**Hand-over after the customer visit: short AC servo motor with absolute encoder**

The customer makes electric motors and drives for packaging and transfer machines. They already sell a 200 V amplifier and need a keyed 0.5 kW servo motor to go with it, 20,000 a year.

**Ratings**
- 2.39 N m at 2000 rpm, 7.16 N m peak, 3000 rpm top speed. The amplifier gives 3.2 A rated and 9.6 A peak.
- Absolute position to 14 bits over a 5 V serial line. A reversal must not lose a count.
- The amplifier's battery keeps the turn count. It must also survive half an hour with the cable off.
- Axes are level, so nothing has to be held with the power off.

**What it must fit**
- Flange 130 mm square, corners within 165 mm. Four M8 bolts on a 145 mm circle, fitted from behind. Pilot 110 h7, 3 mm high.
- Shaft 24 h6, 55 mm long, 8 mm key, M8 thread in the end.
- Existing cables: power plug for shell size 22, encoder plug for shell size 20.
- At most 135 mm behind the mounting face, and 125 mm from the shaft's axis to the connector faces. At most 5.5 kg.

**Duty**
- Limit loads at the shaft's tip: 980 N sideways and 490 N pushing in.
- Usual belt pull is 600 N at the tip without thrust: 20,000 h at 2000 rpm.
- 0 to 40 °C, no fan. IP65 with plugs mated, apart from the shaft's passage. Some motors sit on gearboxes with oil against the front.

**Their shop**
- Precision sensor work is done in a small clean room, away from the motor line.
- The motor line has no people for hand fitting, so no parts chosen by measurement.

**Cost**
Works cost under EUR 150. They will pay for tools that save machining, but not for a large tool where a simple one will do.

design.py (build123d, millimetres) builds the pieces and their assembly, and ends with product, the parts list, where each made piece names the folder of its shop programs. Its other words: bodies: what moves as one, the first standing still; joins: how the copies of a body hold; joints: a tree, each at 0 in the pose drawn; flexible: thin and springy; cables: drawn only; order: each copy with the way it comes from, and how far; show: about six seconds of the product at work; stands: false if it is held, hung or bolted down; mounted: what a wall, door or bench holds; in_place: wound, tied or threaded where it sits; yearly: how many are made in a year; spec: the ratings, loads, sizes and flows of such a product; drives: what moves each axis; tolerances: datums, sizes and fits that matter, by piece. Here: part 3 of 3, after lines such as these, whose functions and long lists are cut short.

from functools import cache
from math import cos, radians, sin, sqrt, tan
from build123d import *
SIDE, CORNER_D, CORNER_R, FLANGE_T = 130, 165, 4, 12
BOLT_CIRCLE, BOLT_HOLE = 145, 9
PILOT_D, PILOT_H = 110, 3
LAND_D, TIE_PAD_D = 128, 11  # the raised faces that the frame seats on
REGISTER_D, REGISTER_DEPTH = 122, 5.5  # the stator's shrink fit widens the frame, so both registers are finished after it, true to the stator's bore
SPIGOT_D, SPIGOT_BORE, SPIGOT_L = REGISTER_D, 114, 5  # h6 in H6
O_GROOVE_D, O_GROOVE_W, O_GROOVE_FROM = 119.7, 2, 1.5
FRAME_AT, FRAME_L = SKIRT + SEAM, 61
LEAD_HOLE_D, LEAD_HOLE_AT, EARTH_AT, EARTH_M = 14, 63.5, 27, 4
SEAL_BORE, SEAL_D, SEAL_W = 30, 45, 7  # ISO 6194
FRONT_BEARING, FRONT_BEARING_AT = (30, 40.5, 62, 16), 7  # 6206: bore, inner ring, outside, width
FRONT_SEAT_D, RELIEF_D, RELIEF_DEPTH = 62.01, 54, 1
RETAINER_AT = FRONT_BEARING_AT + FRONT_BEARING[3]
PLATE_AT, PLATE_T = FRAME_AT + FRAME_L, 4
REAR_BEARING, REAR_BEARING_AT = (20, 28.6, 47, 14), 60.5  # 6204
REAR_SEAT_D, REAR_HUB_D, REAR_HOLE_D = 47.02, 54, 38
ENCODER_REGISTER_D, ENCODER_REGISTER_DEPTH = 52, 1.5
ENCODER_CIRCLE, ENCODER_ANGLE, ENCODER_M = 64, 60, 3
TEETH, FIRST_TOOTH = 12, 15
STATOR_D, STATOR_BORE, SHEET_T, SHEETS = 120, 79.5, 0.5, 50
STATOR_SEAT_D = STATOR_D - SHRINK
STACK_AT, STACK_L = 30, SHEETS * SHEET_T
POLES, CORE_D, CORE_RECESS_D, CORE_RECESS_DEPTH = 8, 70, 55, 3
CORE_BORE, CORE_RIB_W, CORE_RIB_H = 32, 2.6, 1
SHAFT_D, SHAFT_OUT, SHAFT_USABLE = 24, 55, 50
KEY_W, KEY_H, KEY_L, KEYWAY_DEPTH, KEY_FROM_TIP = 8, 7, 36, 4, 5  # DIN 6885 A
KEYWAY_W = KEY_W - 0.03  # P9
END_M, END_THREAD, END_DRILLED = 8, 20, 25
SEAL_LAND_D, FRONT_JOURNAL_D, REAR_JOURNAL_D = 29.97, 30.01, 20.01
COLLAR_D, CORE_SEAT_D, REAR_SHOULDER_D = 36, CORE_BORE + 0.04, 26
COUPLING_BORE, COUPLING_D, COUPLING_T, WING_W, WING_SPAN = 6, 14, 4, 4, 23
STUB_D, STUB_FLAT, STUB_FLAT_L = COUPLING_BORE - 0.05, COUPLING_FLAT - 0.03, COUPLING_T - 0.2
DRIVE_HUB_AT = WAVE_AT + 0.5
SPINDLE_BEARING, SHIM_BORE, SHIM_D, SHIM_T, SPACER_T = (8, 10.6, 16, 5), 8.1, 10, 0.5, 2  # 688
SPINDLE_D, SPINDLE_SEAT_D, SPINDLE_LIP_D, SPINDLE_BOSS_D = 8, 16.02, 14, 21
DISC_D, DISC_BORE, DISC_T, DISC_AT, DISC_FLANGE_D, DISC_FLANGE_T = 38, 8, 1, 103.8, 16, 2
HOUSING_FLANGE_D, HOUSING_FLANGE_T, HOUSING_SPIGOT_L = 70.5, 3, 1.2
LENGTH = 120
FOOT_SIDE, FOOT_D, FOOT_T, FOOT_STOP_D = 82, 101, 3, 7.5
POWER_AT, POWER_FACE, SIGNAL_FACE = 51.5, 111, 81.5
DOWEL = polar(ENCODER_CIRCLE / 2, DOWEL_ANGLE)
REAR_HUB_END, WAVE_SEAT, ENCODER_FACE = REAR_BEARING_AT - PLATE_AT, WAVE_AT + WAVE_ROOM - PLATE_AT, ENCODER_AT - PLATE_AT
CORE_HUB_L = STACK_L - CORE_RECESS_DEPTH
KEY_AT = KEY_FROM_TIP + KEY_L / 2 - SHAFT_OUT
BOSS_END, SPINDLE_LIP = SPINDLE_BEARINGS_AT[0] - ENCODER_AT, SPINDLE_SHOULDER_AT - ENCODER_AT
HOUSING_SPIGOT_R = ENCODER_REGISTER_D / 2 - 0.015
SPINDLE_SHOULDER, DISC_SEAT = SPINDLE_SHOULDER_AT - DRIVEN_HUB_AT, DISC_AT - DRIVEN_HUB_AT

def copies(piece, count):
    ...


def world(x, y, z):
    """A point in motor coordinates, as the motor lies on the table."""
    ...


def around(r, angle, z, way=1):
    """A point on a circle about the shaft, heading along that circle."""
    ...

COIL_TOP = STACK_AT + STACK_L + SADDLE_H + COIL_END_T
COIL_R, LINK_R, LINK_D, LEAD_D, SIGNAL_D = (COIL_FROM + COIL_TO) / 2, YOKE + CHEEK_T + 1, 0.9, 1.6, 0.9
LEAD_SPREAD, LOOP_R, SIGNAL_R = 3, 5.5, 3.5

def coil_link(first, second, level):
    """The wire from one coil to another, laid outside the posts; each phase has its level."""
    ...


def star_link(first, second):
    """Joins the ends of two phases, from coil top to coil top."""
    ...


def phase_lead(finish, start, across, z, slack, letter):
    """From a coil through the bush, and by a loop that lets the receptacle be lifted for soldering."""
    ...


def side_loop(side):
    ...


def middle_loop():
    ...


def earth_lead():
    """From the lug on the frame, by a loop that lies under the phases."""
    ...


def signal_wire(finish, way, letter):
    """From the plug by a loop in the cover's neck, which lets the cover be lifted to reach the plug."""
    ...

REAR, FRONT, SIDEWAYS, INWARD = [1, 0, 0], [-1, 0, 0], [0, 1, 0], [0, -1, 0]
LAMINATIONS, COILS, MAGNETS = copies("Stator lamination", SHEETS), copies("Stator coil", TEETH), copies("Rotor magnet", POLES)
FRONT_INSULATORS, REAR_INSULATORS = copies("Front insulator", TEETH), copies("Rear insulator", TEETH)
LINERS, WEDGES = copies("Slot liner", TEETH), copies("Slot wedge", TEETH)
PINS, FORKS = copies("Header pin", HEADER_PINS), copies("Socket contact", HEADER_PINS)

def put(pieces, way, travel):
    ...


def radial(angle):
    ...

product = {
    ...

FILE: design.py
    # Supplies, all from the amplifier in its cabinet, which also carries the stop circuit and trips on overcurrent and overload:
    #   U, V, W: up to 200 V three-phase, 3.2 A rated, 9.6 A peak; power receptacle A, B, C, by three leads to the coils, four in series a phase, in star
    #   Earth: power receptacle D, by the green lead to the lug on the frame
    #   5 V, 60 mA: encoder receptacle S and R, by the red and black wires to the main board; its regulator gives 3.3 V to the controller, which switches LED and detector
    #   Light: eight signals by the board header; the controller takes the angle from the difference of each pair, and holds their sum steady by the LED's current
    #   3.6 V battery: encoder receptacle F, by the orange wire; it keeps the turn count, and 0.1 F on the main board bridge an hour without it
    #   Position: RS-485 pair from the main board, by the blue and white wires to encoder receptacle C and D; the grey wire takes the shield to N
    #   The angle between magnets and code disc is measured on the test bench and stored in the controller
    # Links and leads are sleeved, laced to the posts and varnished with the coils; lacing, sleeves and solder are not drawn
    "cables": [
        phase_lead("red rubber", [around(COIL_R - 3, 3 - FIRST_TOOTH, COIL_TOP + LEAD_D / 2)], -LEAD_SPREAD, LEAD_HOLE_AT + 2.3, side_loop(-1), "A"),
        phase_lead("white rubber", [around(COIL_R - 2, FIRST_TOOTH + 32, COIL_TOP + LEAD_D / 2, -1), around(COIL_R - 1.5, FIRST_TOOTH, LEAD_HOLE_AT + 4, -1)], 0, LEAD_HOLE_AT + 4, middle_loop(), "B"),
        phase_lead("black rubber", [around(COIL_R - 3, FIRST_TOOTH - 3, COIL_TOP + LEAD_D / 2, -1)], LEAD_SPREAD, LEAD_HOLE_AT + 2.3, side_loop(1), "C"),
        earth_lead(),
        *(coil_link(first + 3 * k, first + 3 * k + 3, level) for level, first in enumerate((0, 1, -1)) for k in range(3)),
        star_link(8, 9),
        star_link(9, 10),
        *(signal_wire(f"{colour} rubber", way, letter) for way, (colour, letter) in enumerate(zip(("red", "grey", "black", "orange", "blue", "white"), "SNRFCD"))),
    ],
    "order": [
        {"group": "stator", "steps": [
            {"put": LAMINATIONS[:1]},
            *(put(sheet, REAR, 5) for sheet in LAMINATIONS[1:]),
            put(LINERS, REAR, 35),
            put(FRONT_INSULATORS, FRONT, 20),
            put(REAR_INSULATORS, REAR, 20),
            {"put": COILS, "in_place": "wound"},
            put(WEDGES, REAR, 55),
        ]},
        {"group": "wound frame", "steps": [{"put": ["Frame-1"]}, put("@stator", REAR, 65), put("Lead bush-1", SIDEWAYS, 10)]},  # once it is cold, its registers are finished
        {"group": "rotor", "steps": [
            {"put": ["Shaft-1"]},
            put("Rotor core-1", REAR, 55),  # the press fixture sets its ribs to the keyway
            *(put(magnet, radial(360 * k / POLES), 10) for k, magnet in enumerate(MAGNETS)),
            {"put": ["Magnet band-1"], "in_place": "wound"},
            put("Bearing retainer-1", FRONT, 85),
            put(["Front bearing inner ring-1", "Front bearing outer ring-1"], FRONT, 80),
            put("Circlip-1", FRONT, 65),
            put(["Rear bearing inner ring-1", "Rear bearing outer ring-1"], REAR, 25),
            put("Coupling hub-1", REAR, 10),
        ]},
        {"group": "detector", "steps": [{"put": ["Detector board-1"]}, put(["Board header-1", *PINS], REAR, 5)]},
        {"group": "main board", "steps": [
            {"put": ["Main board-1"]},
            put("Board socket-1", REAR, 5),
            put(["Header socket-1", *FORKS], FRONT, 5),
            put("Encoder LED-1", FRONT, 5),
            put("LED holder-1", FRONT, 10),
        ]},
        {"group": "encoder", "steps": [
            {"put": ["Encoder housing-1"]},
            put(["Spindle bearing inner ring-2", "Spindle bearing outer ring-2"], FRONT, 25),
            put("Encoder spindle-1", REAR, 30),
            put("Spindle spacer-1", FRONT, 20),
            put("Spindle wave washer-1", FRONT, 20),
            put(["Spindle bearing inner ring-1", "Spindle bearing outer ring-1"], FRONT, 20),
            put("Spindle shim-1", FRONT, 15),
            put("Coupling hub-2", FRONT, 15),
            put("@detector", REAR, 15),
            put(copies("Detector screw, nylon patch", 2), REAR, 15),
            put("Code disc-1", REAR, 15),
            put("@main board", REAR, 15),
            put(copies("Board screw, nylon patch", 3), REAR, 10),
        ]},
        {"put": ["Front bracket-1"]},
        put("Housing O-ring-1", REAR, 10),
        put("@rotor", REAR, 85),
        *(step for k in (1, 2, 3) for step in (
            {"group": f"sealed screw {k}", "steps": [{"put": [f"Retainer screw, thread lock-{k}"]}, put(f"Bonded seal-{k}", REAR, 30)]},
            put(f"@sealed screw {k}", FRONT, 35))),
        put("@wound frame", REAR, 70),
        put("Wave washer-1", REAR, 10),
        {"group": "rear plate", "steps": [{"put": ["Rear plate-1"]}, put("Housing O-ring-2", FRONT, 20), put("Encoder dowel-1", REAR, 10)]},
        put("@rear plate", REAR, 25),
        put(copies("Tie bolt, thread lock", 4), REAR, 80),
        put("Shaft seal-1", FRONT, 65),
        put("Key-1", radial(0), 10),
        put("Earth lug-1", SIDEWAYS, 10),
        put("Earth washer-1", SIDEWAYS, 10),
        put("Earth screw-1", SIDEWAYS, 15),
        {"group": "base", "steps": [{"put": ["Connector base-1"]}, put("Base gasket-1", INWARD, 10)]},
        put("@base", SIDEWAYS, 10),
        {"group": "power receptacle", "steps": [{"put": ["Power receptacle-1"]}, put("Power receptacle O-ring-1", INWARD, 15)]},
        put("@power receptacle", SIDEWAYS, 15),
        put(copies("Base screw, thread lock", 4), SIDEWAYS, 55),
        put("Coupling slider-1", REAR, 15),
        put("@encoder", REAR, 15),  # its wings are set square to the keyway from below; the slider's lead-in takes 6 degrees either way
        put(copies("Encoder screw, thread lock", 3), REAR, 45),
        {"group": "cover", "steps": [
            {"put": ["Encoder cover-1"]},
            put("Encoder receptacle gasket-1", SIDEWAYS, 10),
            put("Encoder receptacle-1", SIDEWAYS, 25),
            put(copies("Receptacle screw, thread lock", 4), SIDEWAYS, 35),
            put("Cover gasket-1", FRONT, 10),
        ]},
        put("Encoder plug-1", SIDEWAYS, 15),
        put("@cover", REAR, 40),
        put(copies("Cover screw, thread lock", 4), REAR, 50),
    ],
    "show": [{"move": {"shaft": 90}, "seconds": 0.8}, {"move": {"shaft": 180}, "seconds": 0.8}, {"move": {"shaft": -180}, "seconds": 1.4},
             {"move": {"shaft": 1080}, "seconds": 3, "steady": True}],

    # The lengths from the front bearing to the coupling add up to 0.6 either way at worst, the slider's play; those to the rear wave washer to 0.2
    "tolerances": {
        "Front bracket": {"general": "ISO 2768-mK", "datums": [[SIDE / 2 - 5, 0, 0], [PILOT_D / 2, 0, -1]], "features": [
            {"at": [PILOT_D / 2, 0, -1], "size": "h7"},
            {"at": [FRONT_SEAT_D / 2, 0, FRAME_AT], "size": "JS6", "position": 0.04, "ra": 0.8},
            {"at": [SPIGOT_D / 2, 0, FRAME_AT + O_GROOVE_FROM / 2], "size": "h6", "position": 0.04},
            {"at": [SEAL_D / 2, 0, 1], "size": "H8"},
            {"at": [RELIEF_D / 2 + 2, 0, FRONT_BEARING_AT], "place": 0.03},
            {"at": [LAND_D / 2 - 1, 0, FRAME_AT], "place": 0.03}]},
        "Frame": {"general": "ISO 2768-mK", "datums": [[-SIDE / 2 + 2, 0, 0], [-REGISTER_D / 2, 0, REGISTER_DEPTH / 2]], "features": [
            {"at": [-REGISTER_D / 2, 0, REGISTER_DEPTH / 2], "size": "H6"},
            {"at": [-REGISTER_D / 2, 0, FRAME_L - REGISTER_DEPTH / 2], "size": "H6", "position": 0.03},
            {"at": [-STATOR_SEAT_D / 2, 0, FRAME_L / 2], "size": "JS7", "position": 0.03},
            {"at": [-SIDE / 2 + 2, 0, FRAME_L], "place": 0.05}]},
        "Stator lamination": {"general": "ISO 2768-fH", "features": [{"at": [STATOR_D / 2, 0, SHEET_T / 2], "size": [-0.025, 0.085]}]},  # the blank grows as its die wears
        "Rear plate": {"general": "ISO 2768-mK", "datums": [[LAND_D / 2 - 1, 0, 0], [SPIGOT_D / 2, 0, -O_GROOVE_FROM / 2]], "features": [
            {"at": [REAR_SEAT_D / 2, 0, REAR_HUB_END / 2], "size": "JS6", "position": 0.03, "ra": 0.8},
            {"at": [SPIGOT_D / 2, 0, -O_GROOVE_FROM / 2], "size": "h6"},
            {"at": [ENCODER_REGISTER_D / 2, 0, ENCODER_FACE - ENCODER_REGISTER_DEPTH / 2], "size": "H7", "position": 0.05},
            {"at": [*DOWEL, 0], "size": "H7", "position": 0.08},
            {"at": [REAR_HOLE_D / 2 + 2, 0, WAVE_SEAT], "place": 0.05},
            {"at": [ENCODER_CIRCLE / 2, 0, ENCODER_FACE], "place": 0.05},
            {"at": [FOOT_SIDE / 2, 0, PLATE_T], "place": 0.05}]},
        "Shaft": {"general": "ISO 2768-mK", "datums": [[COLLAR_D / 2 - 1.5, 0, RETAINER_AT], [FRONT_JOURNAL_D / 2, 0, FRAME_AT]], "features": [
            {"at": [-SHAFT_D / 2, 0, KEY_AT], "size": "h6", "position": 0.02, "ra": 0.8},
            {"at": [SEAL_LAND_D / 2, 0, 0], "size": "h8", "ra": 0.4},
            {"at": [FRONT_JOURNAL_D / 2, 0, FRAME_AT], "size": "h5", "ra": 0.4},
            {"at": [CORE_SEAT_D / 2, 0, STACK_AT + CORE_HUB_L / 2], "size": "js5", "ra": 0.8},
            {"at": [REAR_JOURNAL_D / 2, 0, REAR_BEARING_AT + REAR_BEARING[3] / 2], "size": "h5", "ra": 0.4},
            {"at": [-STUB_D / 2, 0, DRIVE_HUB_AT + COUPLING_T / 2], "size": "h8", "position": 0.04},
            *({"at": [SHAFT_D / 2 - KEYWAY_DEPTH / 2, side * KEYWAY_W / 2, KEY_AT], "place": 0.015} for side in (1, -1)),
            {"at": [REAR_SHOULDER_D / 2 - 1.5, 0, REAR_BEARING_AT], "place": 0.05},
            {"at": [-COUPLING_D / 2, 0, DRIVE_HUB_AT], "place": 0.05}]},
        "Rotor core": {"general": "ISO 2768-mK", "features": [{"at": [CORE_BORE / 2, 0, CORE_HUB_L / 2], "size": "H6", "ra": 1.6}]},
        "Coupling hub": {"general": "ISO 2768-fH", "datums": [[0, COUPLING_D / 2 - 1, 0]], "features": [
            {"at": [-COUPLING_BORE / 2, 0, COUPLING_T / 2], "size": [-0.03, 0.05]},
            {"at": [0, COUPLING_D / 2 - 1, COUPLING_T], "place": 0.08}]},
        "Encoder housing": {"general": "ISO 2768-mK", "datums": [[ENCODER_CIRCLE / 2, 0, 0], [HOUSING_SPIGOT_R, 0, -HOUSING_SPIGOT_L / 3]], "features": [
            {"at": [HOUSING_SPIGOT_R, 0, -HOUSING_SPIGOT_L / 3], "size": "h7"},
            {"at": [SPINDLE_SEAT_D / 2, 0, SPINDLE_LIP - SPINDLE_BEARING[3]], "size": "JS6", "position": 0.03, "ra": 0.8},
            {"at": [*DOWEL, HOUSING_FLANGE_T / 2], "size": "H11", "position": 0.08},
            {"at": [SPINDLE_LIP_D / 2 + 0.5, 0, SPINDLE_LIP], "place": 0.05}]},
        "Encoder spindle": {"general": "ISO 2768-fH", "datums": [[SHIM_D / 2 - 0.5, 0, SPINDLE_SHOULDER], [SPINDLE_D / 2, 0, 2 * COUPLING_T]], "features": [
            {"at": [-STUB_D / 2, 0, COUPLING_T / 2], "size": "h8"},
            {"at": [SPINDLE_D / 2, 0, 2 * COUPLING_T], "size": "h5", "ra": 0.4},
            {"at": [DISC_FLANGE_D / 2 - 1, 0, DISC_SEAT], "place": 0.03}]},
    },
    "stands": False,
    "mounted": ["Front bracket-1"],
    "spec": {
        # The IP number holds with both plugs mated, and leaves out the shaft's passage
        "size": [SHAFT_OUT + LENGTH, SIDE / 2 + POWER_FACE, SIDE], "grams": 5000, "volts": 200, "watts": 500, "ip": 65, "rpm": 3000, "celsius": [0, 40],
        "mates": [["Front bracket-1", f"PCD {BOLT_CIRCLE}"], ["Shaft-1", f"M{END_M}"]],
        "loads": [{"on": "Shaft-1", "newtons": 980, "way": [0, 0, -1], "at": world(0, 0, -SHAFT_OUT)},
                  {"on": "Shaft-1", "newtons": 490, "way": REAR, "at": world(0, 0, -SHAFT_OUT)},
                  {"joint": "shaft", "newton_metres": 7.16}],
    },
}
